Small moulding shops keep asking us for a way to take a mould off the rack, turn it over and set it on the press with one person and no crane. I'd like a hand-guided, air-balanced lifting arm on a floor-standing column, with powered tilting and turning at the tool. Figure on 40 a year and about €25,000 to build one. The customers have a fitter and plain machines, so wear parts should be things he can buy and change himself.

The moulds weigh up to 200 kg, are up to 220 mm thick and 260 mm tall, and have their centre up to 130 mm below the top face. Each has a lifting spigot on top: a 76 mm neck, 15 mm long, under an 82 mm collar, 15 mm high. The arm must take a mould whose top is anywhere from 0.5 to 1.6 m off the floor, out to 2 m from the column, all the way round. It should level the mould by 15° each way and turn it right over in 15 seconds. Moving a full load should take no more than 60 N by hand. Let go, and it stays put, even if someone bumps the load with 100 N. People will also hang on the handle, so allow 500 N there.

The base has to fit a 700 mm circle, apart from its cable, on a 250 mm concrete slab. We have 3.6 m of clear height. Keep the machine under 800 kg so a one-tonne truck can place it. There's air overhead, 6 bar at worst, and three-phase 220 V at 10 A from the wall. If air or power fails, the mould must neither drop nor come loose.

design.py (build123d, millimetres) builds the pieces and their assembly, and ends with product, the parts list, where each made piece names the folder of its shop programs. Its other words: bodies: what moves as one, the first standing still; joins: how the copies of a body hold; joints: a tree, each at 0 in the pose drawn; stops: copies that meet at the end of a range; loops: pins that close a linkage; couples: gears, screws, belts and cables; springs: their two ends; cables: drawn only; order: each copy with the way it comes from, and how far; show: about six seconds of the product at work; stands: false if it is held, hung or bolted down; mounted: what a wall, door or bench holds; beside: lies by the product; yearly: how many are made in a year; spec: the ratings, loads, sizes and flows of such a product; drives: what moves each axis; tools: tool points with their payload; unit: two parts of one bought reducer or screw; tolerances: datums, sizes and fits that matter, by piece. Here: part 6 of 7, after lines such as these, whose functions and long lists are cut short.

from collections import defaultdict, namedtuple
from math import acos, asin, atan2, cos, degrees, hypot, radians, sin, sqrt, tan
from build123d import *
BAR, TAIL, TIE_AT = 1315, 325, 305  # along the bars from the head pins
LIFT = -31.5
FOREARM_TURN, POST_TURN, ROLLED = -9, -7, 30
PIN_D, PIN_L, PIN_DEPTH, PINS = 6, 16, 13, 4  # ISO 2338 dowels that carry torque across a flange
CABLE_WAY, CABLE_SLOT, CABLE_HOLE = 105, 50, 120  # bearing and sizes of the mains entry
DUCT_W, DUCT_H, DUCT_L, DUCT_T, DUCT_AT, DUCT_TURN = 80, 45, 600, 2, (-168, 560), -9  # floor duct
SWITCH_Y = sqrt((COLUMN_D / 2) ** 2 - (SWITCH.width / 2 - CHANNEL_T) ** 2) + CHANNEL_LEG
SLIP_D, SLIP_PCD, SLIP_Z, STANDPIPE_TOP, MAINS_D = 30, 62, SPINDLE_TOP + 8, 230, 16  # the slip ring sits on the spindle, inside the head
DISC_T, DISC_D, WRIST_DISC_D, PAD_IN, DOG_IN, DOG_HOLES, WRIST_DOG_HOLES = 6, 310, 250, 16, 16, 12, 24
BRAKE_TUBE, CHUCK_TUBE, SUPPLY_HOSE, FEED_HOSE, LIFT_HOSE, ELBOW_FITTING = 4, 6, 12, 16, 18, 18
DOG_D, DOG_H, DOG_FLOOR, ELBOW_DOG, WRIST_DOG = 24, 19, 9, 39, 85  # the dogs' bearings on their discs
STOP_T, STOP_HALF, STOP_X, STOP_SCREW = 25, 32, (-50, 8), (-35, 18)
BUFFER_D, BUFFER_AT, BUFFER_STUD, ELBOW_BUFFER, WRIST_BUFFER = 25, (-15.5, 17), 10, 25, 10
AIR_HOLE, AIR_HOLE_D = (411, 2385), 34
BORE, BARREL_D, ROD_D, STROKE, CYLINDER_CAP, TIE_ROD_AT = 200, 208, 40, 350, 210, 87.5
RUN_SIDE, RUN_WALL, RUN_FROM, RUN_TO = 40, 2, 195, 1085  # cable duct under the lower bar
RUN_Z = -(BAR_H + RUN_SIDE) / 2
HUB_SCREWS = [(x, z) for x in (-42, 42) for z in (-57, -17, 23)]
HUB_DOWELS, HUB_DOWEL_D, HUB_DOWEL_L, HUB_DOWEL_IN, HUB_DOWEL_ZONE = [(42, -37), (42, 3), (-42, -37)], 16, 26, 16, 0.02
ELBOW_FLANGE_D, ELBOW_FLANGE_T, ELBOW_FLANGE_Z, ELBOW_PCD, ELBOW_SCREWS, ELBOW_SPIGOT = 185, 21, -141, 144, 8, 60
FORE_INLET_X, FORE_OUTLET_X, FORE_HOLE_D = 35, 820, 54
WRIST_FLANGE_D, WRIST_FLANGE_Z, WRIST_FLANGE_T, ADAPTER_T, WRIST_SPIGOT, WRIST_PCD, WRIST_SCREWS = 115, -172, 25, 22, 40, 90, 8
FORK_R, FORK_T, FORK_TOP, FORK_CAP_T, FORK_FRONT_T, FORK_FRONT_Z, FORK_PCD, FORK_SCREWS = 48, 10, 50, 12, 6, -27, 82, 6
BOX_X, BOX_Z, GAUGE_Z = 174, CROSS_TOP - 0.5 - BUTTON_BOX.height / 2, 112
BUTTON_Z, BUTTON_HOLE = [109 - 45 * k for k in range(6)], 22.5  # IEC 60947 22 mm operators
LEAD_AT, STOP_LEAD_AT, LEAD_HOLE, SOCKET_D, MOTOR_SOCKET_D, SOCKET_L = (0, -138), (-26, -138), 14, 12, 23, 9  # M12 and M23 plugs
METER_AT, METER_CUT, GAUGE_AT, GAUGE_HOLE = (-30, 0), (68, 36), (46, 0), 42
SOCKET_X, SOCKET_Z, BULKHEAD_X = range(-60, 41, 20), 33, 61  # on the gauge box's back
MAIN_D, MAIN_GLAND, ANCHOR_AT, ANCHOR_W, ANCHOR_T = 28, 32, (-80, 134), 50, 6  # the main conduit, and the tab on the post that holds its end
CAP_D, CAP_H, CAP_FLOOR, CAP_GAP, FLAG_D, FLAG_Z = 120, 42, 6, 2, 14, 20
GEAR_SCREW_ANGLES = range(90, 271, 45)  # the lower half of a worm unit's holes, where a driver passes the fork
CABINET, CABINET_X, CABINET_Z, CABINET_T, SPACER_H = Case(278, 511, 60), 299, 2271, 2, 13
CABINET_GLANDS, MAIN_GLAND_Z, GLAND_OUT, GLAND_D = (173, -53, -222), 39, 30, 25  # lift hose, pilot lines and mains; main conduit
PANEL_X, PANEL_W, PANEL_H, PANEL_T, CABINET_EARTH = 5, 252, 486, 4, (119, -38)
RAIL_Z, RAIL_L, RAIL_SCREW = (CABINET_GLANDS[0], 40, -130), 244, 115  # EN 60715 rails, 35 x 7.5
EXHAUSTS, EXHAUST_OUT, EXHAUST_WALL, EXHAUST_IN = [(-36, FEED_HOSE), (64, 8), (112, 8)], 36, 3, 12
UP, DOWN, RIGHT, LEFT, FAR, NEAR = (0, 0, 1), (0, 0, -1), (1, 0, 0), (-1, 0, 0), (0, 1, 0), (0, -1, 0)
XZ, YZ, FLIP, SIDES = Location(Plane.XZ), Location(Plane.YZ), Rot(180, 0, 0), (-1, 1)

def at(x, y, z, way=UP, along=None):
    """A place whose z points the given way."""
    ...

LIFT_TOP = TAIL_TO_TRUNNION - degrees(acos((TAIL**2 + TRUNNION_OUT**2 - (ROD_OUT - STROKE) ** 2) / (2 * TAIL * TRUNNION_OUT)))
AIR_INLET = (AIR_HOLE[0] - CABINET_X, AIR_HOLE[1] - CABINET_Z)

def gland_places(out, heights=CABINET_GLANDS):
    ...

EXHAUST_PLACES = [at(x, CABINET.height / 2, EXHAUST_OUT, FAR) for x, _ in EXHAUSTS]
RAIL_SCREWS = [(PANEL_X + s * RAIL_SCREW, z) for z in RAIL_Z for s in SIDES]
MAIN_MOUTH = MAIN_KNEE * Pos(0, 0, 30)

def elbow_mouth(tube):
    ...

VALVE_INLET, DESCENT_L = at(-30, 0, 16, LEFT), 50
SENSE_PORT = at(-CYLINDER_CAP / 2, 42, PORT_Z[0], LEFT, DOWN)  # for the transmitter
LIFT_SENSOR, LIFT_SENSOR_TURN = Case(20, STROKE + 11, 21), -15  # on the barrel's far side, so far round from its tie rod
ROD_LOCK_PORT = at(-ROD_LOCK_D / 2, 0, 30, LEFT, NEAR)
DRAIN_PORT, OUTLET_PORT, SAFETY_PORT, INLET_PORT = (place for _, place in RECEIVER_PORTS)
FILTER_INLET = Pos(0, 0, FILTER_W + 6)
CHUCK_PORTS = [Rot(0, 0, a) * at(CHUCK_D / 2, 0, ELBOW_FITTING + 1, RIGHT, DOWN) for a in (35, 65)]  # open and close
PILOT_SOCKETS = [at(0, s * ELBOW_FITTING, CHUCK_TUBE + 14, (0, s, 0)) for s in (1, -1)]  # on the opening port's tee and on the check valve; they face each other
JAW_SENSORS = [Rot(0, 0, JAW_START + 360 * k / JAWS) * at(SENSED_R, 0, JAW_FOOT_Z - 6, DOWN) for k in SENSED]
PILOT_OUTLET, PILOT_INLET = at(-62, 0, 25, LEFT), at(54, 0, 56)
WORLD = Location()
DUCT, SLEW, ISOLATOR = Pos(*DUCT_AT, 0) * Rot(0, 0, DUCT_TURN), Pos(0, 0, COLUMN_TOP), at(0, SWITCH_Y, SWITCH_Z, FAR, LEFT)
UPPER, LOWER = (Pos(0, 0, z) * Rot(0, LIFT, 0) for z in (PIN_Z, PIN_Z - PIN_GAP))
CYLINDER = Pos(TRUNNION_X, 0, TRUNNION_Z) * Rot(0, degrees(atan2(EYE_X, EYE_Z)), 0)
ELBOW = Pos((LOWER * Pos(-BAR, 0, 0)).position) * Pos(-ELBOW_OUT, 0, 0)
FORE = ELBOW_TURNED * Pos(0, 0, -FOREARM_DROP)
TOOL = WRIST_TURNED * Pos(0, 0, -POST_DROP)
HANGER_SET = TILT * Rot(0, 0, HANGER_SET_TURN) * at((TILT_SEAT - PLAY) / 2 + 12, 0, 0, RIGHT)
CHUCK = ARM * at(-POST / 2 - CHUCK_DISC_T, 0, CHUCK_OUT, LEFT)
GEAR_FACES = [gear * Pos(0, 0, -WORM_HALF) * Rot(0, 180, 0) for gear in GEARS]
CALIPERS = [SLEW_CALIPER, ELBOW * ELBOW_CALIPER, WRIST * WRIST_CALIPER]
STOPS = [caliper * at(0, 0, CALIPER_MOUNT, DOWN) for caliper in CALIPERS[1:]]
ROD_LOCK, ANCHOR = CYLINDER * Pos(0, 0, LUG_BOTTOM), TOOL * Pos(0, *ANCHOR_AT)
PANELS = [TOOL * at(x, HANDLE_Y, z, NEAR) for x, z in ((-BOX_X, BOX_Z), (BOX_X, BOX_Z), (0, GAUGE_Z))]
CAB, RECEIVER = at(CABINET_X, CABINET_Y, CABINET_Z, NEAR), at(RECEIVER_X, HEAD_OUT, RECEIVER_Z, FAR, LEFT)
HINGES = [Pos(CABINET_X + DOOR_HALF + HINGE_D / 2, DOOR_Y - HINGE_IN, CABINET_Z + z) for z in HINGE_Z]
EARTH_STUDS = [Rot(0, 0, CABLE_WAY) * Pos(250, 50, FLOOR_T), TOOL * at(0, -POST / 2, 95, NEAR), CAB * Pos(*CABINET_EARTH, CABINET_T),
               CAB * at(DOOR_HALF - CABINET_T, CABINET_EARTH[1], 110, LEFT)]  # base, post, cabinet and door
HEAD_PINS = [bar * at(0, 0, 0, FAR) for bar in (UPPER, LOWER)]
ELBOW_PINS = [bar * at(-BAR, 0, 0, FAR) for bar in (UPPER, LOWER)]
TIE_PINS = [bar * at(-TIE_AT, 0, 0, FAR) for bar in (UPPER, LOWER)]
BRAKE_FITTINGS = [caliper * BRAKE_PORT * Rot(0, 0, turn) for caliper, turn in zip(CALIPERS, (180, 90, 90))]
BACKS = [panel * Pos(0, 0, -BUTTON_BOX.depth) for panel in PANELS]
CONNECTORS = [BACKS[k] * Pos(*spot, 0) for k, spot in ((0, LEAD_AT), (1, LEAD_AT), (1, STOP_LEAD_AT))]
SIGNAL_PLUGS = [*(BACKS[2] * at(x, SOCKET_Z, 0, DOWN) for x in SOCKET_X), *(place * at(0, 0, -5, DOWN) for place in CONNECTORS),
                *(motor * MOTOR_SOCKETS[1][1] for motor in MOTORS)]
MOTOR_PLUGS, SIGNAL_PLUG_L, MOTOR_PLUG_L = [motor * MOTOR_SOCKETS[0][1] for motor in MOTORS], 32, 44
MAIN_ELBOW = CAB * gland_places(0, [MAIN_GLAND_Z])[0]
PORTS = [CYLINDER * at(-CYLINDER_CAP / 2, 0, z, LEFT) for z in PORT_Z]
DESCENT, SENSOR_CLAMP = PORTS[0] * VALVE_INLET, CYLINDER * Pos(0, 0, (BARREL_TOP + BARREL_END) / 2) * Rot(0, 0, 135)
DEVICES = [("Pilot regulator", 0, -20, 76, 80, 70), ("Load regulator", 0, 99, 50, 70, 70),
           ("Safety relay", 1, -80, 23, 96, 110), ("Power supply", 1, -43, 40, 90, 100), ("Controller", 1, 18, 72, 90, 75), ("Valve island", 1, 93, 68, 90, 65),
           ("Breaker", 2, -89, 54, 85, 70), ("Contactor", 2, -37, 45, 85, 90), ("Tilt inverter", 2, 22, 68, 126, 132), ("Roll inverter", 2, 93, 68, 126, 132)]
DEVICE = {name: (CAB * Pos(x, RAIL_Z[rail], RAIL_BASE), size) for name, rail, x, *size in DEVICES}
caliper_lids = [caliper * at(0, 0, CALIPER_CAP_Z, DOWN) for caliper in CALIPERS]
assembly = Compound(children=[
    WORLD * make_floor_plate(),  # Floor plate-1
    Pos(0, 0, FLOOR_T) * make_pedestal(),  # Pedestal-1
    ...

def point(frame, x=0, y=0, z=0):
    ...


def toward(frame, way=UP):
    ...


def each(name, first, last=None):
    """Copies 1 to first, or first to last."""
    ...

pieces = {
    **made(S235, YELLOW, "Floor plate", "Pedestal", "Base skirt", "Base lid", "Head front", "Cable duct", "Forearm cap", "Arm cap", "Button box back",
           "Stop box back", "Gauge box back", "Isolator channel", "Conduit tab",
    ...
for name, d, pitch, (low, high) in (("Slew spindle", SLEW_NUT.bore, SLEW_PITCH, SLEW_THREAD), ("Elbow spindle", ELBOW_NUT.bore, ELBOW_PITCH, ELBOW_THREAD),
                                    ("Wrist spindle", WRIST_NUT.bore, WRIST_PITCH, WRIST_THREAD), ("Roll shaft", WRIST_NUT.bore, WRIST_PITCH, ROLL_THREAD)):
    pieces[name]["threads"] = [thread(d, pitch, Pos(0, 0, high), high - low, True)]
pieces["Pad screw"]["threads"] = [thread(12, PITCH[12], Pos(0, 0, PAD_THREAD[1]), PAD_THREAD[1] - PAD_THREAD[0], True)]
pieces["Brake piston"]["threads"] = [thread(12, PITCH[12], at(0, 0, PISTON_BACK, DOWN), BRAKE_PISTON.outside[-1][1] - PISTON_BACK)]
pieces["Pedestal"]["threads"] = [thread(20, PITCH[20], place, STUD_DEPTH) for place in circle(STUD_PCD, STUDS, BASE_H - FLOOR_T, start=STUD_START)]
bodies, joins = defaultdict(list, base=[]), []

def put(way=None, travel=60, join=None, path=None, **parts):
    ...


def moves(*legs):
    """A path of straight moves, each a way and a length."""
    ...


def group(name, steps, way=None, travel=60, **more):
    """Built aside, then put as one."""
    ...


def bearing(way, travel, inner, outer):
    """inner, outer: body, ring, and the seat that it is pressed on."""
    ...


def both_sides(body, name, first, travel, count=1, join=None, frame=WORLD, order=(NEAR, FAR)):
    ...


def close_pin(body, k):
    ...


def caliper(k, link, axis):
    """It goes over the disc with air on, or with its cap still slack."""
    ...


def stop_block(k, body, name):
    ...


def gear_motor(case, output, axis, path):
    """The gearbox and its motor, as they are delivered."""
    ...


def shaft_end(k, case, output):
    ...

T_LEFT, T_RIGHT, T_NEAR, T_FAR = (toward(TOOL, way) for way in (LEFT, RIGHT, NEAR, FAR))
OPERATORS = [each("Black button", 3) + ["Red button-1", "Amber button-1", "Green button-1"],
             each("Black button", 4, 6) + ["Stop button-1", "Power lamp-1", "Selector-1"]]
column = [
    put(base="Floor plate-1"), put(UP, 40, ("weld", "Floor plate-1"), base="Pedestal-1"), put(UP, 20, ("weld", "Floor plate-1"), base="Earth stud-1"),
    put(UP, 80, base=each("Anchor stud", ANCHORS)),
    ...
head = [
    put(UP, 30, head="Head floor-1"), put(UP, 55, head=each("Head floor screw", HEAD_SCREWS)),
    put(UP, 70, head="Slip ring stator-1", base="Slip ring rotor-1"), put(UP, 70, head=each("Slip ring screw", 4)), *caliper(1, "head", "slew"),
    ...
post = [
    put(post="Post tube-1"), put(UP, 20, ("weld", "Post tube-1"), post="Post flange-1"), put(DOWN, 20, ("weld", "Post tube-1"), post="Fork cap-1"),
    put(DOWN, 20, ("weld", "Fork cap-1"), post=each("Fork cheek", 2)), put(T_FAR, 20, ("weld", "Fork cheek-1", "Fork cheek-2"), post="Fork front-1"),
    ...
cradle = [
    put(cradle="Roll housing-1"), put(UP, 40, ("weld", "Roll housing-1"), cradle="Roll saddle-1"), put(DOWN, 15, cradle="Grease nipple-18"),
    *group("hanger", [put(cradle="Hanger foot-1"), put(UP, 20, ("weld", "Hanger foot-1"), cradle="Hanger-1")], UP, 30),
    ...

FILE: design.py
tool = [
    *post, put(T_LEFT, 20, ("press", "Fork cheek-1"), post=each("Torque dowel", 2 * PINS + 1, 3 * PINS)),
    *group("tilt sleeve", [put(post="Tilt sleeve-1"), bearing(T_RIGHT, 25, ("cradle", "Tilt cone-1", "Tilt shaft-1"), ("post", "Tilt cup-1", "Tilt sleeve-1")),
                           put(T_RIGHT, 10, cradle="Nilos ring-1")], T_LEFT, 25),
    put(T_LEFT, 70, post=each("Sleeve screw", FORK_SCREWS)),
    gear_motor("post", "cradle", "tilt", moves((T_LEFT, 6), (DOWN, 650))),
    put(T_RIGHT, 30, post=each("Tilt gear screw", len(GEAR_SCREW_ANGLES))), *group("cradle", cradle, DOWN, 560),
    *group("tilt shaft", [put(cradle="Tilt shaft-1"), *both_sides("cradle", "Hanger key", 1, 15, order=(UP, DOWN))], T_RIGHT, 330),
    put(T_LEFT, 170, cradle="Tilt key-1"),
    put(toward(HANGER_SET), 20, cradle="Hanger set screw-1"),
    put(T_RIGHT, 25, cradle="Nilos ring-2"), bearing(T_RIGHT, 25, ("cradle", "Tilt cone-2", "Tilt shaft-1"), ("post", "Tilt cup-2", "Tilt cover-1")),
    put(T_RIGHT, 10, post="Tilt shim-1"),
    put(T_RIGHT, 25, post="Tilt cover-1"), put(T_RIGHT, 40, post=each("Tilt cover screw", FORK_SCREWS)), *shaft_end(1, "post", "cradle"),
    put(UP, 20, post="Conduit gland-1"), put(DOWN, 12, post="Conduit nut-2"), put(T_NEAR, 45, post="Bus module-1"), put(T_FAR, 15, post=each("Module screw", 2)),
    *(put(T_FAR, 20, ("clamp", f"{back} box back-1"), post=names)
      for back, names in (("Gauge", "Air bulkhead-1"), ("Button", "Box connector-1"), ("Stop", each("Box connector", 2, 3)))),
    put(path=moves((T_FAR, 12), (UP, 120)), post=each("Signal plug", len(SOCKET_X))),
    put(path=moves((T_FAR, 12), (DOWN, 120)), post=each("Signal plug", len(SOCKET_X) + 1, len(SOCKET_X) + len(CONNECTORS))),
    *(put(toward(MOTOR_PLUGS[k]), 12, **{body: [f"Motor plug-{k + 1}", f"Signal plug-{len(SIGNAL_PLUGS) - 1 + k}"]}) for k, body in enumerate(("post", "cradle"))),
    *group("gauge box", [put(post="Gauge box-1"), put(T_NEAR, 55, ("clamp", "Gauge box-1"), post="Load meter-1"),
                         put(T_NEAR, 40, post=["Pressure gauge-1", "Gauge dial-1"])], T_NEAR, 80),
    *both_sides("post", "Box screw", 9, 15, 2, frame=TOOL, order=(RIGHT, LEFT)),
    *(step for k in (1, 2) for step in (*group(f"button box {k}",
                                               [put(post=f"Button box-{k}"), put(T_NEAR, 50, post=OPERATORS[k - 1]),
                                                put(T_FAR, 65, post=each("Button nut", 6 * k - 5, 6 * k))], T_NEAR, 80),
                                        *both_sides("post", "Box screw", 4 * k - 3, 15, 2, frame=TOOL, order=(RIGHT, LEFT)))),
    put(UP, 20, post="Wrist adapter-1"), put(UP, 20, post="Wrist spindle-1"), put(UP, 70, post=each("Wrist screw", WRIST_SCREWS))]
joins += [["Pressure gauge-1", "Gauge box-1", "clamp"], ["Hub pin-1", "Wrist hub-1", "press"], ["Lock barrel-1", "Cabinet door-1", "clamp"],
          ["Gauge dial-1", "Pressure gauge-1", "glue"]]  # the dial comes fixed in the bought gauge

forearm = [
    put(forearm="Forearm tube-1"), put(toward(FORE, RIGHT), 60, ("weld", "Forearm tube-1"), forearm="Wrist housing-1"),
    put(UP, 60, ("weld", "Forearm tube-1", "Wrist housing-1"), forearm="Wrist top plate-1"),
    put(DOWN, 25, ("weld", "Forearm tube-1", "Wrist housing-1"), forearm="Wrist bottom plate-1"),
    put(UP, 20, ("weld", "Forearm tube-1"), forearm="Forearm flange-1"), put(toward(FORE, LEFT), 20, ("weld", "Forearm tube-1"), forearm="Forearm cap-1"),
    *both_sides("forearm", "Forearm rib", 1, 60, join=("weld", "Forearm tube-1", "Forearm flange-1"), frame=FORE),
    *both_sides("forearm", "Forearm doubler", 1, 60, join=("weld", "Forearm tube-1"), frame=FORE),
    *both_sides("forearm", "Forearm grommet", 1, 10, join=("press", "Forearm tube-1"), frame=FORE, order=(FAR, DOWN)),
    put(UP, 20, forearm="Elbow spindle-1"), put(UP, 50, forearm=each("Elbow flange screw", ELBOW_SCREWS)),
    *group("elbow disc", [put(forearm="Elbow disc-1"), put(UP, 10, forearm="Stop dog-1"), put(UP, 40, forearm="Dog screw-1"), put(DOWN, 20, forearm="Dog nut-1")], UP, 150),
    put(UP, 25, ("press", "Elbow spindle-1"), forearm=each("Torque dowel", PINS)), put(UP, 25, forearm=each("Elbow disc screw", 8)), put(UP, 140, forearm="Seal ring-1"),
    *group("elbow block", [put(elbow="Elbow block-1"), *both_sides("elbow", "Elbow dowel", 1, 25, len(HUB_DOWELS), ("press", "Elbow block-1")),
                           bearing(DOWN, 45, ("forearm", "Elbow cone-1"), ("elbow", "Elbow cup-1", "Elbow block-1")),
                           put(DOWN, 20, ("press", "Elbow block-1"), elbow="Elbow seal-1")], UP, 140),
    bearing(UP, 55, ("forearm", "Elbow cone-2"), ("elbow", "Elbow cup-2", "Elbow block-1")), put(UP, 30, forearm="Elbow nut-1"),
    put(UP, 20, elbow="Elbow cap-1"), put(UP, 20, elbow=[*each("Elbow cap screw", 4), "Grease nipple-16"]), put(NEAR, 30, elbow="Near elbow plate-1"),
    put(FAR, 30, elbow="Far elbow plate-1"),
    *both_sides("elbow", "Elbow plate screw", 1, 40, len(HUB_SCREWS)),
    *group("brake bracket", [put(elbow="Brake bracket-1"), *stop_block(1, "elbow", "Elbow buffer")], LEFT, 100), put(LEFT, 35, elbow=each("Bracket screw", 2)),
    *caliper(2, "elbow", "elbow"),
    bearing(DOWN, 45, ("post", "Wrist cone-1"), ("forearm", "Wrist cup-1", "Wrist housing-1")),
    put(DOWN, 20, ("press", "Wrist housing-1"), forearm="Wrist seal-1"),
    *group("tool", tool, DOWN, 210), bearing(UP, 95, ("post", "Wrist cone-2"), ("forearm", "Wrist cup-2", "Wrist housing-1")),
    put(UP, 70, post="Wrist nut-1"), put(UP, 60, ("press", "Wrist housing-1"), forearm="Wrist seal-2"),
    put(toward(FORE, RIGHT), 15, forearm="Grease nipple-17"), *stop_block(2, "forearm", "Wrist buffer"),
    *group("wrist disc", [put(post="Wrist hub-1"), put(DOWN, 30, post="Wrist disc-1"), put(DOWN, 20, ("press", "Wrist hub-1"), post=each("Torque dowel", PINS + 1, 2 * PINS)),
                          put(DOWN, 20, post=each("Wrist disc screw", 8)), put(DOWN, 10, post="Stop dog-2"), put(DOWN, 30, post="Wrist dog screw-1")], UP, 70),
    put(T_FAR, 85, post="Hub pin-1"), *caliper(3, "forearm", "wrist")]

cabinet = [
    put(NEAR, 20, head=each("Cabinet spacer", 4)),
    *group("cabinet tray", [put(head="Cabinet tray-1"), put(RIGHT, 30, ("weld", "Cabinet tray-1"), head=each("Hinge leaf", 2)),
                            put(NEAR, 70, ("weld", "Cabinet tray-1"), head="Earth stud-3"),
                            put(LEFT, 20, head=[*each("Cable gland", len(CABINET_GLANDS)), "Conduit elbow-1"]),
                            put(RIGHT, 15, head=[*each("Gland nut", len(CABINET_GLANDS)), "Conduit nut-1"]), put(NEAR, 15, ("glue", "Cabinet tray-1"), head="Door seal-1"),
                            put(DOWN, 10, ("press", "Cabinet tray-1"), head=each("Blanking plug", 2)),
                            put(NEAR, 70, ("press", "Cabinet tray-1"), head="Cabinet grommet-1")], NEAR, 30),
    put(NEAR, 70, head=each("Cabinet spacer", 5, 8)),
    *group("panel", [put(head="Mounting panel-1"), put(NEAR, 20, ("weld", "Mounting panel-1"), head="Lock keeper-1"),
                     put(NEAR, 20, head=each("Mounting rail", len(RAIL_Z))), put(NEAR, 20, head=each("Rail screw", len(RAIL_SCREWS))),
                     *(put(RIGHT, 230, ("clamp", f"Mounting rail-{rail + 1}"), head=f"{name}-1") for name, rail, *_ in DEVICES)], NEAR, 200),
    put(NEAR, 50, head=each("Cabinet screw", 4)), put(UP, 20, ("clamp", "Cabinet tray-1"), head=["Lift exhaust-1", *each("Valve exhaust", 2)]),
    *group("door", [put(door="Cabinet door-1"), *(put(way, 20, ("weld", "Cabinet door-1"), door=f"Door end-{k}") for k, way in ((1, DOWN), (2, UP))),
                    *(put(way, 10, ("press", f"Door end-{k}"), door=each("Blanking plug", 2 * k + 1, 2 * k + 2)) for k, way in ((1, DOWN), (2, UP))),
                    put(RIGHT, 20, ("weld", "Cabinet door-1"), door=each("Hinge barrel", 2)), put(LEFT, 20, ("weld", "Cabinet door-1"), door="Earth stud-4"),
                    put(LEFT, 45, door="Lock barrel-1", lock_cam="Lock knob-1"),
                    put(RIGHT, 15, lock_cam="Lock cam-1"), put(RIGHT, 15, lock_cam="Lock screw-1")], UP, 45,
           turn={"at": point(HINGES[0]), "axis": list(UP), "angle": 100})]

order = [*column, *head, *group("forearm", forearm, LEFT, 200), put(UP, 60, elbow=each("Thrust washer", 2)),
         put(path=moves((RIGHT, 80), (UP, 300)), elbow=each("Thrust washer", 3, 4)),
         put(NEAR, 150, elbow=each("Elbow pin", 2)), *close_pin("elbow", 3), *close_pin("elbow", 4), *cabinet]


def hinge(name, on, moves, frame, span=None, way=UP, **more):
    return {"name": name, "type": "hinge", "on": on, "moves": moves, "at": point(frame), "axis": toward(frame, way), **({"range": span} if span else {}),
            **more}


def slide(name, on, moves, frame, way, span, **more):
    return {**hinge(name, on, moves, frame, span, way, **more), "type": "slide"}


def close_dowels(d, spots):
    return {"features": [{"at": spot, "d": d, "size": "H7", "position": HUB_DOWEL_ZONE} for spot in spots]}


def swing(disc, bearing_, pad):
    """How far a disc turns each way until its dog meets a buffer; the caliper lies at 180."""
    half = degrees(asin((STOP_HALF + pad + DOG_D / 2) / (disc / 2 - DOG_IN)))
    ahead = (180 - half - bearing_) % 360
    return [round(ahead + 2 * half - 360, 1), round(ahead, 1)]


def drawn(d, finish, spots):
    """spots: (body, place, way)."""
    return {"d": d, "finish": finish, "through": [[body, [round(v, 1) for v in p], [round(v, 3) for v in way]] for body, p, way in spots]}


def spread(legs):
    """legs: (body, frame, points)."""
    spots = [(body, Vector(point(frame, *p))) for body, frame, points in legs for p in points]
    return spots, [(b[1] - a[1]).normalized() for a, b in zip(spots, spots[1:])]


def hung(*legs):
    spots, ways = spread(legs)
    ways = [ways[0], *((a + b).normalized() for a, b in zip(ways, ways[1:])), ways[-1]]
    return [(*spot, way) for spot, way in zip(spots, ways)]


def cable(d, finish, *legs):
    """It hangs smoothly through its points."""
    return drawn(d, finish, hung(*legs))


def laid(d, finish, *legs):
    """It runs straight from corner to corner, and bends at three diameters where there is room."""
    spots, ways = spread(legs)
    through = [(*spots[0], ways[0])]
    rooms = [(b - a).length * (0.9 if k in (0, len(ways) - 1) else 0.48) for k, ((_, a), (_, b)) in enumerate(zip(spots, spots[1:]))]
    for (body, b), into, out, *room in zip(spots[1:], ways, ways[1:], rooms, rooms[1:]):
        lead = min(3 * d * tan(radians(into.get_angle(out) / 2)), *room)
        through += [(body, b - into * lead, into), (body, b + out * lead, out)] * (lead > 0.5)
    return drawn(d, finish, [*through, (*spots[-1], ways[-1])])


def terminal(level, name, across, side):
    """The way from a terminal in the cabinet toward its lane, and the lane's number; side is 1 above the device, or -1 below."""
    if name in DEVICE:
        _, rail, x, _, height, *_ = next(row for row in DEVICES if row[0] == name)
        return [(x + across, RAIL_Z[rail] + side * height / 2, level)], rail + (side < 0)
    inside, y, z = (0, MAIN_GLAND_Z + across, GLAND_OUT + 5) if name == "main conduit" else (10, CABINET_GLANDS[1] + across, GLAND_OUT)
    return [(inside - CABINET.width / 2, y, z), (-104, y, z), (-104, y, level), *[(SIDE_LANE, y - 8, level)] * (name == "main conduit" and side < 0)], 1 + (side < 0)


def wiring(d, finish, level, aside, first, second):
    """A wire or tube in the cabinet. It lies in the lanes between the rows, at its own level over the tray and so far aside."""
    (a, lane_a), (b, lane_b) = terminal(level, *first), terminal(level, *second)
    ya, yb = LANES[lane_a] + aside, LANES[lane_b] + aside
    lanes = [(a[-1][0], ya), *[(SIDE_LANE, ya), (SIDE_LANE, yb)] * (lane_a != lane_b), (b[-1][0], yb)]
    return laid(d, finish, ("head", CAB, [*a, *((*spot, level) for spot in dict.fromkeys(lanes)), *b[::-1]]))


def button_wires(box, k):
    """A contact block's own core from the box's plug, and its link in the common 24 V."""
    side = SIDES[k % 2]
    x, z = side * (41 - 5 * (k // 2)), BUTTON_Z[k]
    core = [(side * 3, LEAD_AT[1], -44), (side * 3, LEAD_AT[1], -34), (x, LEAD_AT[1], -34), (x, LEAD_AT[1] + 16, -50), (x, z, -50), (side * 5, z, -50), (side * 5, z, -42)]
    below = [*BUTTON_Z, LEAD_AT[1] + 22][k + 1]
    link = [(0, z - 5, -42), (0, z - 5, -52), (0, below + 5, -52), (0, below + 5, -42)] if k + 1 < len(BUTTON_Z) else [(0, z - 5, -42), (0, z - 5, -49), (0, LEAD_AT[1] + 7, -49)]
    return [laid(2.5, finish, ("post", PANELS[box], route)) for finish, route in ((BLUE, core), (ORANGE, link))]


def stop_wires():
    """Two cores for each of the stop button's two contacts."""
    (x, y), z = STOP_LEAD_AT, BUTTON_Z[0]
    return [laid(2.5, finish, ("post", PANELS[1], [(x, y + dy, -44), (x, y + dy, -24 - 4 * k), (-49, y + dy, -24 - 4 * k), (-49, y + 25, -40 - 4 * k), (-49, z + dy, -40 - 4 * k),
                                                   (-22, z + dy, -50), (dx, z + dy, -50), (dx, z + dy, -42)]))
            for k, (finish, dx, dy) in enumerate((("#c0141e plastic", -5, 4), ("#c0141e plastic", 5, 1.3), ("white plastic", -5, -1.3), ("white plastic", 5, -4)))]


def plugged(k, body="post"):
    """The leg of a lead that leaves a signal plug."""
    return body, SIGNAL_PLUGS[k], [(0, 0, SIGNAL_PLUG_L), (0, 0, SIGNAL_PLUG_L + 10)]


def back(leg):
    return *leg[:2], leg[2][::-1]


def socket(body, frame, tube, lead=18):
    """The leg of a tube that ends in a push-in elbow."""
    return body, frame * elbow_mouth(tube), [(0, 0, lead), (0, 0, -8)]


def strapped(legs, side):
    """The legs of a tube that lies along those of the conduit; side leads from the conduit's middle to the tube's where they start."""
    spots = hung(*legs)
    for (_, _, before), (body, p, way) in zip([spots[0], *spots], spots):
        side = side - (before + way) * (side.dot(way) / (1 + before.dot(way)))
        yield body, WORLD, [tuple(p + side)]


def out_of_cabinet(d, finish, port, level, spot, *legs):
    """A tube from a device's port to the air hole, where it lies at this spot beside the feed hose; and its way on from there."""
    (start,), _ = terminal(level, *port)
    x, y = AIR_INLET[0] + spot[0], AIR_INLET[1] + spot[1]
    lane = [(start[0], y - 8, level), (x - 30, y, level)] * (port[2] < 0)
    return [laid(d, finish, ("head", CAB, [start, *lane, (x, y, level), (x, y, 0)])), cable(d, finish, ("head", CAB, [(x, y, 0), (x, y, -20), (x, y, -28)]), *legs)]


def arm_tube(d, finish, source, corner, stretches, *end):
    """It hangs slack in the head, joins the conduit behind its loop, lies in a corner of the duct, and follows so many stretches of the arm."""
    side = Vector(toward(LOWER, (0, *corner)))
    joined = [*strapped([back(leg) for leg in MAIN_TO_DUCT[::-1]], side)][::-1]
    (_, y, z), (across, up) = joined[0][2][0], corner
    slack = [(AIR_HOLE[0] + 22, -92 + across / 2, AIR_HOLE[1] + source[2][1] - 24), (440 + up, y, 2260), (410 + up, y, 2150 - up), (330, y, 2110 + 2 * up),
             (230, y, z + 1.5 * up)]
    return out_of_cabinet(d, finish, *source, ("head", WORLD, slack), *joined, *strapped(MAIN_ON_ARM[:stretches], side), *end)


LANES, SIDE_LANE = (235, 111, -38, -222), -126
LIFT_SPAN, DOOR_SPAN = [0, LIFT_TOP - LIFT], [0, 152]
ELBOW_SPAN = swing(DISC_D, ELBOW_DOG + FOREARM_TURN, ELBOW_BUFFER)
WRIST_SPAN = swing(WRIST_DISC_D, WRIST_DOG + POST_TURN - FOREARM_TURN, WRIST_BUFFER)
CLEAR_OF_COLUMN = {"elbow": -90}
BRAKES = list(zip(("slew", "elbow", "wrist"), ("head", "elbow", "forearm"), CALIPERS))
# A worm drive is rated at the lesser of what its gears bear at service factor 1 and what its motor gives through them.
# Each unit is ordered to its gear rating, which is calculated and no catalogue figure: its supplier is to confirm it. The roll's is set by its small stage.
# The four-pole motor is wound for 100 Hz. The inverter limits the unit to its peak while it runs; the worms are stiffer from rest,
# so until the encoder counts it allows 200% of the motor's torque.
GEAR_RATED, MOTOR_GIVES = {"tilt": 895, "roll": 710}, {"tilt": 850, "roll": 825}  # N m at the output
GEAR_PEAK, MOTOR_SPEED = 983, 2800 * 6  # N m, degrees a second
LIFT_TORQUE = 0.1 * 3.1416 / 4 * (BORE**2 - ROD_D**2) * TAIL / 1000  # N m a bar, with the bars level
CONDUIT, LEAD, ORANGE, BLUE, EARTH = "black plastic", "black rubber", "#f05a28 plastic", "#2a6fc0 plastic", "#7ab829 plastic"

# Supplies
#   3 x 220 V and earth, 10 A, from the wall: floor duct, lockable isolator on the column, slip ring, breaker, contactor, both inverters (4.2 A each, 6.3 A for a minute).
#   An inverter loses 60 W while its motor runs and 10 at rest. At a few turns an hour the shut cabinet (0.6 m2) sheds 45 W in all, and warms by 14 K.
#   24 V, 2.5 A, from the power supply behind the breaker: safety relay, controller, load regulator and bus module; the valve island only through the safety relay.
#   Earth: a stud on the floor plate; through the slip ring to studs in the cabinet and on its door; through the main conduit to a stud on the post and to both motors.
#   Air, 6 to 7 bar, from the ceiling: filter regulator and check valve, receiver, then a hose of 12 bore to the pilot regulator, whose inlet also feeds the load
#   regulator and the valve island. Each exhausts by a tube to a silencer outside. The supply hose hangs from a swivel, and only its lower end is drawn
# Drives and signals
#   Tilt and roll motors (2.8 A; 4.6 A at breakaway) and their spring brakes: each from its inverter by a screened lead of 6 cores of 0.75, unbroken to the motor's plug.
#   Their encoders and home sensors: bus module, by each motor's signal lead. Jaw sensors, buttons, selector, lamp and meter: bus module, by their leads.
#   Bus module: controller, by a lead of 5 cores (24 V, 0 V, two for the bus, screen). Nothing above 24 V enters the handle's boxes.
#   Lift cylinder: pilot regulator, by the lift hose; it follows the load regulator, which the controller's analogue output sets. The gauge has a tube from its gauge port.
#   Blocking valve and rod lock: valve island, by the pilot tube. Pressure transmitter and lift sensor: the controller's analogue inputs, beside the pilot tube.
#   Slew, elbow and wrist brakes: springs apply them; air from the valve island lifts them, by the orange tubes, while the operator holds the release button.
#   Chuck: valve island, by two tubes. Its check valve and springs keep the grip without air; the opening tube's tee pilots that valve open by a cross tube.
#   Stop button: two contacts, by its own lead of 4 cores, to the safety relay. That drops the contactor and the valve island's 24 V, and tells the controller:
#   the motors stop on their brakes, the swivels' brakes, the rod lock and the blocking valve shut, and the chuck keeps its grip.
# Balance: no button selects a pressure, and it never changes in a step
#   Grip: both jaw sensors agree, and stand still between 2 and 10 of the stroke with the closing pressure on. Jaws shut on nothing read 12.
#   Weighing: after a grip the controller raises the pressure by 1 bar a second until the lift sensor sees the mould lift off, and eases it until the arm hangs still.
#   The meter shows it as 74 kg a bar over the empty arm's. Two black buttons on the right box trim it by up to 10 kg.
#   Leverage: the cylinder swings, so its lever changes over the stroke. Loaded or empty, the controller scales the pressure by the lift sensor's reading,
#   from a table with a point every 25 of stroke, which is taught with the empty arm.
#   Setting down: on the open button it lowers the pressure at the same rate. If the tool sinks by 10 the mould hasn't landed: the pressure returns,
#   and the jaws stay shut. They open only when the arm has stayed still down to the empty pressure, with the rod lock open.
#   Over 0.4 m/s at the tool, a sudden drop of pressure, or a sensor under 4 mA: the pressure is held as it is, and rod lock and blocking valve shut.
#   Without the controller, the descent valve ends a fall at 0.5 m/s, and the air fuse in the cylinder's other port checks a rise.
# The main conduit (23 bore) holds leads only: two motor leads of 8, the bus lead of 6.5, the stop lead of 5 and the earth core of 4, 40% full.
# The tubes are strapped along its outside. The leads are drawn where they leave it
MOTOR_LEAD, BUS_LEAD, STOP_LEAD = 8, 6.5, 5
GLANDS = [CAB * place for place in gland_places(0)]
SENSORS = [face * at(0, -CAP_D / 2 - 41.5, CAP_GAP + FLAG_Z, NEAR) for face in GEAR_FACES]
PILOT, PILOT_FORK, CHUCK_FORK, CHUCK_WRAP = DEVICE["Pilot regulator"][0], (-48, 0, 62), (74, 74, -62), (38, -80, 116)
# The main conduit has a gland at each end. A loop of 200 across over the head's floor gives the 100 that the lift draws, and one beside the post the wrist's turn.
MAIN_LOOP = [("head", MAIN_ELBOW * MAIN_MOUTH, [(0, 0, -10), (0, 0, 12)]),
             ("head", WORLD, [(95, -176, 2243), (104, -186, 2162), (86, -219, 2119), (43, -228, 2098), (7, -201, 2096), (0, -136, 2108), (0, -95, 2108), (0, 0, 2110),
                              (29, 71, 2114), (100, 100, 2120), (171, 71, 2126), (200, 0, 2132), (171, -70, 2138)])]
MAIN_TO_DUCT = [("head", WORLD, [(105, -98, 2143), (36, -80, 2145)]), ("lower bar", LOWER, [(-75, -26, -72), (-140, -2, -53), (20 - RUN_FROM, 0, RUN_Z)])]
MAIN_ON_ARM = [("lower bar", LOWER, [(-RUN_FROM - 20, 0, RUN_Z), (20 - RUN_TO, 0, RUN_Z), (-RUN_TO - 10, 0, RUN_Z)]),
               ("lower bar", ELBOW, [(296, 14, 24), (262, 62, -60)]), ("elbow", ELBOW, [(155, 205, -252), (60, 268, -295), (-30, 272, -278), (-72, 215, -238)]),
               ("forearm", FORE, [(-60, 140, -57), (4, 92, -50), (FORE_INLET_X, 38, -50), (68, -2, -50), (130, -8, -50), (220, 0, -48), (690, 0, -34), (760, 0, -34),
                                  (802, 0, -58), (FORE_OUTLET_X, 0, -97)]),
               ("forearm", FORE, [(846, -6, -152)]),
               ("post", TOOL, [(-140, -60, 378), (-92, -86, 295), (-42, -108, 225), (30, -118, 190), (105, -100, 200), (152, -86, 265), (135, -82, 338), (70, -82, 368),
                               (12, -82, 330), (-4, -78, 255)])]
cables = [
    cable(MAINS_D, LEAD, ("base", DUCT, [(0, DUCT_L + 60, 9), (0, DUCT_L / 2, 9), (0, 0, 9)]),
          ("base", Rot(0, 0, CABLE_WAY), [(450, 12, 9), (350, 1, 10), (310, 0, 10), (290, 0, 10), (265, 0, 10), (200, 0, 10), (85, 0, 12), (25, 0, 38),
                                          (0, 0, 100), (0, 0, 400)]), ("base", ISOLATOR, [(0, -160, -108), (0, -70, -102), (0, -14, -60), (0, -9, -25), (0, -9, 20)])),
    cable(MAINS_D, LEAD, ("base", ISOLATOR, [(0, 9, 20), (0, 9, -25), (0, 14, -60), (0, 70, -102), (0, 160, -SWITCH_Y)]),
          ("base", SLEW, [(0, 0, -100), (0, 0, STANDPIPE_TOP)])),
    cable(14, CONDUIT, ("head", WORLD, [(0, -25, 2068), (-1, -60, 2070), (-1, -105, 2085), (-1, -137, 2086), (14, -172, 2070), (62, -180, 2052)]),
          ("head", GLANDS[2], [(0, 0, 40), (0, 0, 0)]), ("head", CAB, [(-118, -221, GLAND_OUT + 4), (-94, -202, 46), (-89, -172.5, 46)])),

    cable(MAIN_D, CONDUIT, *MAIN_LOOP, *MAIN_TO_DUCT, *MAIN_ON_ARM, ("post", TOOL, [(0, -78, 195)]), ("post", ANCHOR, [(0, 0, 30), (0, 0, 0)])),
    cable(MOTOR_LEAD, LEAD, ("post", ANCHOR, [(-4.5, -5.5, 0), (-5, -8, -22)]), ("post", TOOL, [(-6, -112, 88), (4, -150, 105), (32, -176, 168), (36, -184, 202)]),
          ("post", MOTOR_PLUGS[0], [(0, 0, MOTOR_PLUG_L + 12), (0, 0, MOTOR_PLUG_L)])),
    cable(MOTOR_LEAD, LEAD, ("post", ANCHOR, [(4.5, -5.5, 0), (6, -8, -25)]), ("post", TOOL, [(0, -98, 76), (-12, -124, 56)]),
          ("cradle", MOTOR_PLUGS[1], [(-6, 16, MOTOR_PLUG_L + 54), (0, 0, MOTOR_PLUG_L + 18), (0, 0, MOTOR_PLUG_L)])),
    cable(BUS_LEAD, LEAD, ("post", ANCHOR, [(-7.5, 2, 0), (-10, 1, -24)]), ("post", TOOL, [(-20, -104, 78), (-24, -165, 95), (-21, -232, 140)]), back(plugged(2))),
    cable(STOP_LEAD, LEAD, ("post", ANCHOR, [(8, 2, 0), (11, 1, -24)]),
          ("post", TOOL, [(26, -100, 88), (34, -170, 120), (62, -240, 90), (96, -272, 20), (102, -285, -80), (118, -252, -150)]), back(plugged(8))),
    laid(BRAKE_TUBE, BLUE, ("post", BACKS[2], [(BULKHEAD_X, SOCKET_Z, 10), (BULKHEAD_X, SOCKET_Z, 29), (GAUGE_AT[0] + 18, 10, 18), (GAUGE_AT[0], 0, 14), (GAUGE_AT[0], 0, 32)])),
    laid(3, BLUE, ("post", BACKS[2], [(METER_AT[0], 22, 9), (METER_AT[0], 8, 9), (METER_AT[0], 8, 15)])),
    cable(4, EARTH, ("post", ANCHOR, [(-4, 8, 0), (-4, 9, -16)]), ("post", EARTH_STUDS[1], [(-3, 10, 26), (0, 4, 12)])),
    cable(6, LEAD, plugged(1), ("post", TOOL, [(-28, -238, 158), (18, -215, 202), (26, -192, 236)]), back(plugged(9))),
    # The roll motor's signal lead lies in a bow, 190 long, so that it bends on six diameters or more over the whole tilt
    cable(6, LEAD, plugged(4), ("post", TOOL, [(12, -238, 138)]), ("cradle", TOOL, [(-10, -196, 112), (12, -170, 95)]), back(plugged(10, "cradle"))),

    cable(8, LEAD, plugged(0), ("post", TOOL, [(-62, -246, 128), (-62, -244, 80), (-78, -262, 30), (-96, -292, -60), (-100, -300, -190), (-132, -282, -232),
                                               (-166, -246, -212), (-BOX_X, -238, -182)]), back(plugged(6))),
    cable(8, LEAD, plugged(5), ("post", TOOL, [(38, -244, 128), (20, -246, 70), (-20, -262, 34), (-30, -276, 4), (10, -284, -14), (70, -290, -26), (104, -296, -70),
                                               (128, -262, -112), (160, -236, -146)]), back(plugged(7))),
    cable(4, LEAD, plugged(3), ("post", TOOL, [(6, -236, 148), (36, -165, 156), (46, -112, 150), CHUCK_WRAP])),
    # The chuck's two tubes and its sensors' lead, wrapped together
    cable(16, CONDUIT, ("post", TOOL, [CHUCK_WRAP, (48, -72, 90), (68, -40, 70), (74, 10, 64), (48, 62, 72), (-10, 80, 104), (-65, 88, 88), (-88, 100, 15)]),
          ("cradle", TOOL, [(-62, 122, -50), (0, 128, -76), (48, 126, -98)]), ("chuck arm", CHUCK, [CHUCK_FORK])),
    *(cable(CHUCK_TUBE, CONDUIT, ("chuck arm", CHUCK, [CHUCK_FORK]), socket("chuck arm", CHUCK * port, CHUCK_TUBE, 24)) for port in CHUCK_PORTS),
    cable(BRAKE_TUBE, BLUE, ("chuck arm", CHUCK * CHUCK_PORTS[0] * PILOT_SOCKETS[0], [(0, 0, -8), (0, 0, 3)]),
          ("chuck arm", CHUCK * CHUCK_PORTS[1] * PILOT_SOCKETS[1], [(0, 0, 3), (0, 0, -8)])),
    *(cable(4, LEAD, ("chuck arm", CHUCK, [CHUCK_FORK, *way]), ("chuck arm", CHUCK * sensor, [(36, 0, 56), (20, 0, 42), (4, 0, 30), (0, 0, 19)]))
      for sensor, way in zip(JAW_SENSORS, ([(62, 30, -84), (46, -40, -78), (42, -105, -35)], [(40, 50, -84), (-40, 48, -80), (-108, 28, -40)]))),
    cable(4, LEAD, ("post", SENSORS[0], [(0, 0, 0), (0, 0, 10)]),
          ("post", TOOL, [(-256, -25, -128), (-206, -90, -112), (-141, -118, -40), (-106, -122, 55), (-70, -178, 160), (-66, -184, 193)])),
    cable(4, LEAD, ("cradle", SENSORS[1], [(0, 0, 0), (0, 0, 10)]),
          ("cradle", TOOL, [(25, -218, -272), (90, -212, -255), (112, -205, -160), (114, -195, -20), (116, -180, 15), (118, -175, 38)])),

    # Air: supply, feed, lift hose; the three exhausts; then the pilot tube and the leads of transmitter and lift sensor, wrapped together down to the cylinder
    cable(SUPPLY_HOSE, LEAD, ("head", WORLD, [(590, -90, 2990), (552, -90, 2885), (465, -90, 2815), (405, -88, 2745), (402, -70, 2660), (428, 10, 2580), (464, 130, 2510),
                                              (474, 220, 2420)]), socket("head", RECEIVER * INLET_PORT * FILTER_INLET, SUPPLY_HOSE, 50)),
    cable(FEED_HOSE, BLUE, back(socket("head", RECEIVER * OUTLET_PORT, FEED_HOSE, 30)),
          ("head", WORLD, [(402, 236, 2500), (424, 226, 2435), (412, 180, 2390)]),
          ("head", CAB, [(AIR_INLET[0] - 4, AIR_INLET[1], z) for z in (-285, -260, 0, 105)] + [(96, 124, 148), (68, 146, 164), (42, 167, 148)]),
          ("head", PILOT * PILOT_INLET, [(0, 0, 30), (0, 0, -14)])),
    cable(LIFT_HOSE, CONDUIT, ("head", PILOT * PILOT_OUTLET, [(0, 0, -14), (0, 0, 6)]), ("head", GLANDS[0], [(0, 0, -12), (0, 0, 12)]),
          ("head", WORLD, [(106, -186, 2427), (88, -200, 2380), (96, -212, 2310), (112, -214, 2230), (120, -212, 2124), (110, -208, 1957), (102, -195, 1875),
                           (118, -186, 1806), (156, -160, 1752)]),
          ("cylinder", DESCENT, [(0, 0, DESCENT_L + 28), (0, 0, DESCENT_L + 2), (0, 0, DESCENT_L - 14)])),
    *(cable(tube, BLUE, ("head", CAB, [(x, y, EXHAUST_OUT)]), ("head", CAB * place, [(0, 0, 0)]))
      for (x, tube), y, place in zip(EXHAUSTS, (RAIL_Z[0] + 36, RAIL_Z[1] + 45, RAIL_Z[0] + 35), EXHAUST_PLACES)),
    cable(12, LEAD, ("head", GLANDS[1], [(0, 0, -10), (0, 0, 14)]),
          ("head", WORLD, [(127, -184, 2198), (126, -190, 2160), (132, -196, 2100), (128, -194, 1957), (122, -180, 1875), (136, -146, 1815)]),
          ("cylinder", PORTS[0], [(-90, -22, 62), PILOT_FORK])),
    cable(CHUCK_TUBE, LEAD, ("cylinder", PORTS[0], [PILOT_FORK, (-20, 0, 56), (-3, 0, 44), (0, 0, 30)])),
    cable(CHUCK_TUBE, LEAD, ("cylinder", PORTS[0], [PILOT_FORK, (-40, -30, 52), (-56, -66, 20)]), socket("cylinder", ROD_LOCK * ROD_LOCK_PORT, CHUCK_TUBE, 30)),
    cable(4, LEAD, ("cylinder", PORTS[0], [PILOT_FORK, (0, 0, 66), (32, 0, 62)]), ("cylinder", CYLINDER * SENSE_PORT, [(0, 0, 52), (0, 0, 42)])),
    cable(4, LEAD, ("cylinder", PORTS[0], [PILOT_FORK, (-6, 22, 46), (60, 32, 16), (118, 36, 0)]),
          ("cylinder", SENSOR_CLAMP * Rot(0, 0, LIFT_SENSOR_TURN) * at(BARREL_D / 2 + LIFT_SENSOR.depth, 0, LIFT_SENSOR.height / 2 - 15, RIGHT), [(0, 0, 20), (0, 0, 0)])),

    # The tubes of the three brakes, the chuck and the gauge
    *out_of_cabinet(BRAKE_TUBE, ORANGE, ("Valve island", 19.5, 1), 40, (0.5, -11),
                    ("head", WORLD, [(404, -104, 2360), (350, -116, 2280), (262, -118, 2160), (226, -112, 2030), (221, -88, 1968)]),
                    socket("slew caliper", BRAKE_FITTINGS[0], BRAKE_TUBE, 30)),
    *arm_tube(BRAKE_TUBE, ORANGE, (("Valve island", 24.5, 1), 40, (5.5, -9)), (12.5, 12.5), 1,
              ("lower bar", ELBOW, [(280, 50, 26), (190, 95, 15)]), ("elbow", ELBOW, [(105, 105, 70), (30, 90, 145), (-46, 70, 118), (-123, 45, 62), (-190, 14, -5)]),
              socket("elbow caliper", BRAKE_FITTINGS[1], BRAKE_TUBE, 26)),
    *arm_tube(BRAKE_TUBE, ORANGE, (("Valve island", 31, 1), 70, (5.5, 9)), (13.5, -9), 4,
              ("forearm", FORE, [(838, -28, -150), (866, -50, -178), (868, -64, -145), (864, -62, -50), (861, -40, 10)]),
              socket("wrist caliper", BRAKE_FITTINGS[2], BRAKE_TUBE, 12)),
    *arm_tube(CHUCK_TUBE, CONDUIT, (("Valve island", 28, 1), 50, (9, -3.2)), (-12.2, -12.2), len(MAIN_ON_ARM),
              ("post", TOOL, [(-12, -94, 222), (12, -100, 192), (32, -88, 155), CHUCK_WRAP])),
    *arm_tube(CHUCK_TUBE, CONDUIT, (("Valve island", 28, 1), 60, (9, 3.2)), (-12.2, 12.2), len(MAIN_ON_ARM),
              ("post", TOOL, [(10, -63, 205), (28, -72, 165), CHUCK_WRAP])),
    *arm_tube(BRAKE_TUBE, CONDUIT, (("Pilot regulator", 16, -1), 56, (0.5, 11)), (9, -13.5), len(MAIN_ON_ARM),
              ("post", TOOL, [(14, -112, 200), (54, -165, 160), (60, -250, 147)]), ("post", BACKS[2], [(BULKHEAD_X, SOCKET_Z, -24), (BULKHEAD_X, SOCKET_Z, -2)])),

    cable(4, EARTH, ("base", Rot(0, 0, CABLE_WAY), [(244, 0, 17), (244, 3, 40), (246, 20, 58), (249, 38, 56), (250, 43, 49)])),
    laid(4, EARTH, ("head", CAB, [(-118, -222, 36), (-118, -222, 84), (SIDE_LANE, -205, 84), (SIDE_LANE, -50, 84), (CABINET_EARTH[0], -50, 84), (*CABINET_EARTH, 60),
                                  (*CABINET_EARTH, 16)])),
    laid(4, EARTH, ("head", CAB, [(-CABINET.width / 2, 47, 36), (-98, 47, 36), (-98, 47, 92), (SIDE_LANE, 28, 92), (SIDE_LANE, -28, 92), (104, -28, 92), (104, -34, 30),
                                  (CABINET_EARTH[0] - 3, CABINET_EARTH[1], 14)])),
    # The door's earth lead lies in a loop, and stays slack with the door wide open
    cable(4, EARTH, ("head", CAB, [(122, -38, 14), (127, -28, 40), (126, -18, 75)]),
          ("door", CAB, [(124, -16, 124), (104, -19, 145), (84, -28, 130), (102, -37, 110), (128, CABINET_EARTH[1], 110)])),
    *(wire for box in (0, 1) for k in range(box, len(BUTTON_Z)) for wire in button_wires(box, k)), *stop_wires(),
    *(wiring(d, LEAD, *row) for d, *row in (
        (5, 36, -22, ("Breaker", 0, 1), ("Contactor", -12, 1)), (5, 44, -14, ("Breaker", 18, 1), ("Power supply", -10, -1)),
        (5, 36, 4, ("Contactor", 8, -1), ("Tilt inverter", -20, -1)), (5, 44, -4, ("Contactor", -8, -1), ("Roll inverter", -20, -1)),
        (MOTOR_LEAD, 58, -8, ("Tilt inverter", 10, -1), ("main conduit", -5, -1)), (MOTOR_LEAD, 70, -18, ("Roll inverter", 10, -1), ("main conduit", 4, -1)),
        (STOP_LEAD, 62, -8, ("main conduit", 0, 1), ("Safety relay", -6, 1)), (BUS_LEAD, 74, 0, ("main conduit", 7, 1), ("Controller", -26, 1)),
        (4, 52, -4, ("pilot lines", 4, -1), ("Controller", -28, -1)), (4, 46, 10, ("pilot lines", 1, -1), ("Controller", -21, -1)),
        (4, 68, 4, ("Controller", 26, 1), ("Load regulator", -6, -1)))),
    *(wiring(4, BLUE, *row) for row in (
        (36, 16, ("Power supply", 0, -1), ("Safety relay", 6, -1)), (36, -8, ("Power supply", 10, 1), ("Controller", -14, 1)),
        (60, 6, ("Safety relay", -5, -1), ("Contactor", 12, 1)), (44, -8, ("Safety relay", 7, 1), ("Valve island", -28, 1)),
        (52, -8, ("Safety relay", 0, 1), ("Controller", 0, 1)), (36, 16, ("Controller", 28, -1), ("Valve island", -26, -1)),
        (44, 4, ("Controller", -14, -1), ("Tilt inverter", 18, 1)), (60, 4, ("Controller", 10, -1), ("Roll inverter", -18, 1)))),
    *(wiring(d, ORANGE, *row) for d, *row in (
        (4, 52, 0, ("Pilot regulator", 30, 1), ("Load regulator", -14, 1)), (4, 62, -2, ("Load regulator", -16, -1), ("Pilot regulator", 0, -1)),
        (6, 48, 0, ("Pilot regulator", 30, -1), ("Valve island", -18, 1)), (6, 68, 12, ("Valve island", 0, -1), ("pilot lines", -3, -1)))),
]

product = {
    "name": "Pneumatic manipulator with motor tilt and roll, 200 kg",
    "yearly": 40,
    "pieces": pieces,
    "bodies": dict(bodies),
    "joins": joins,
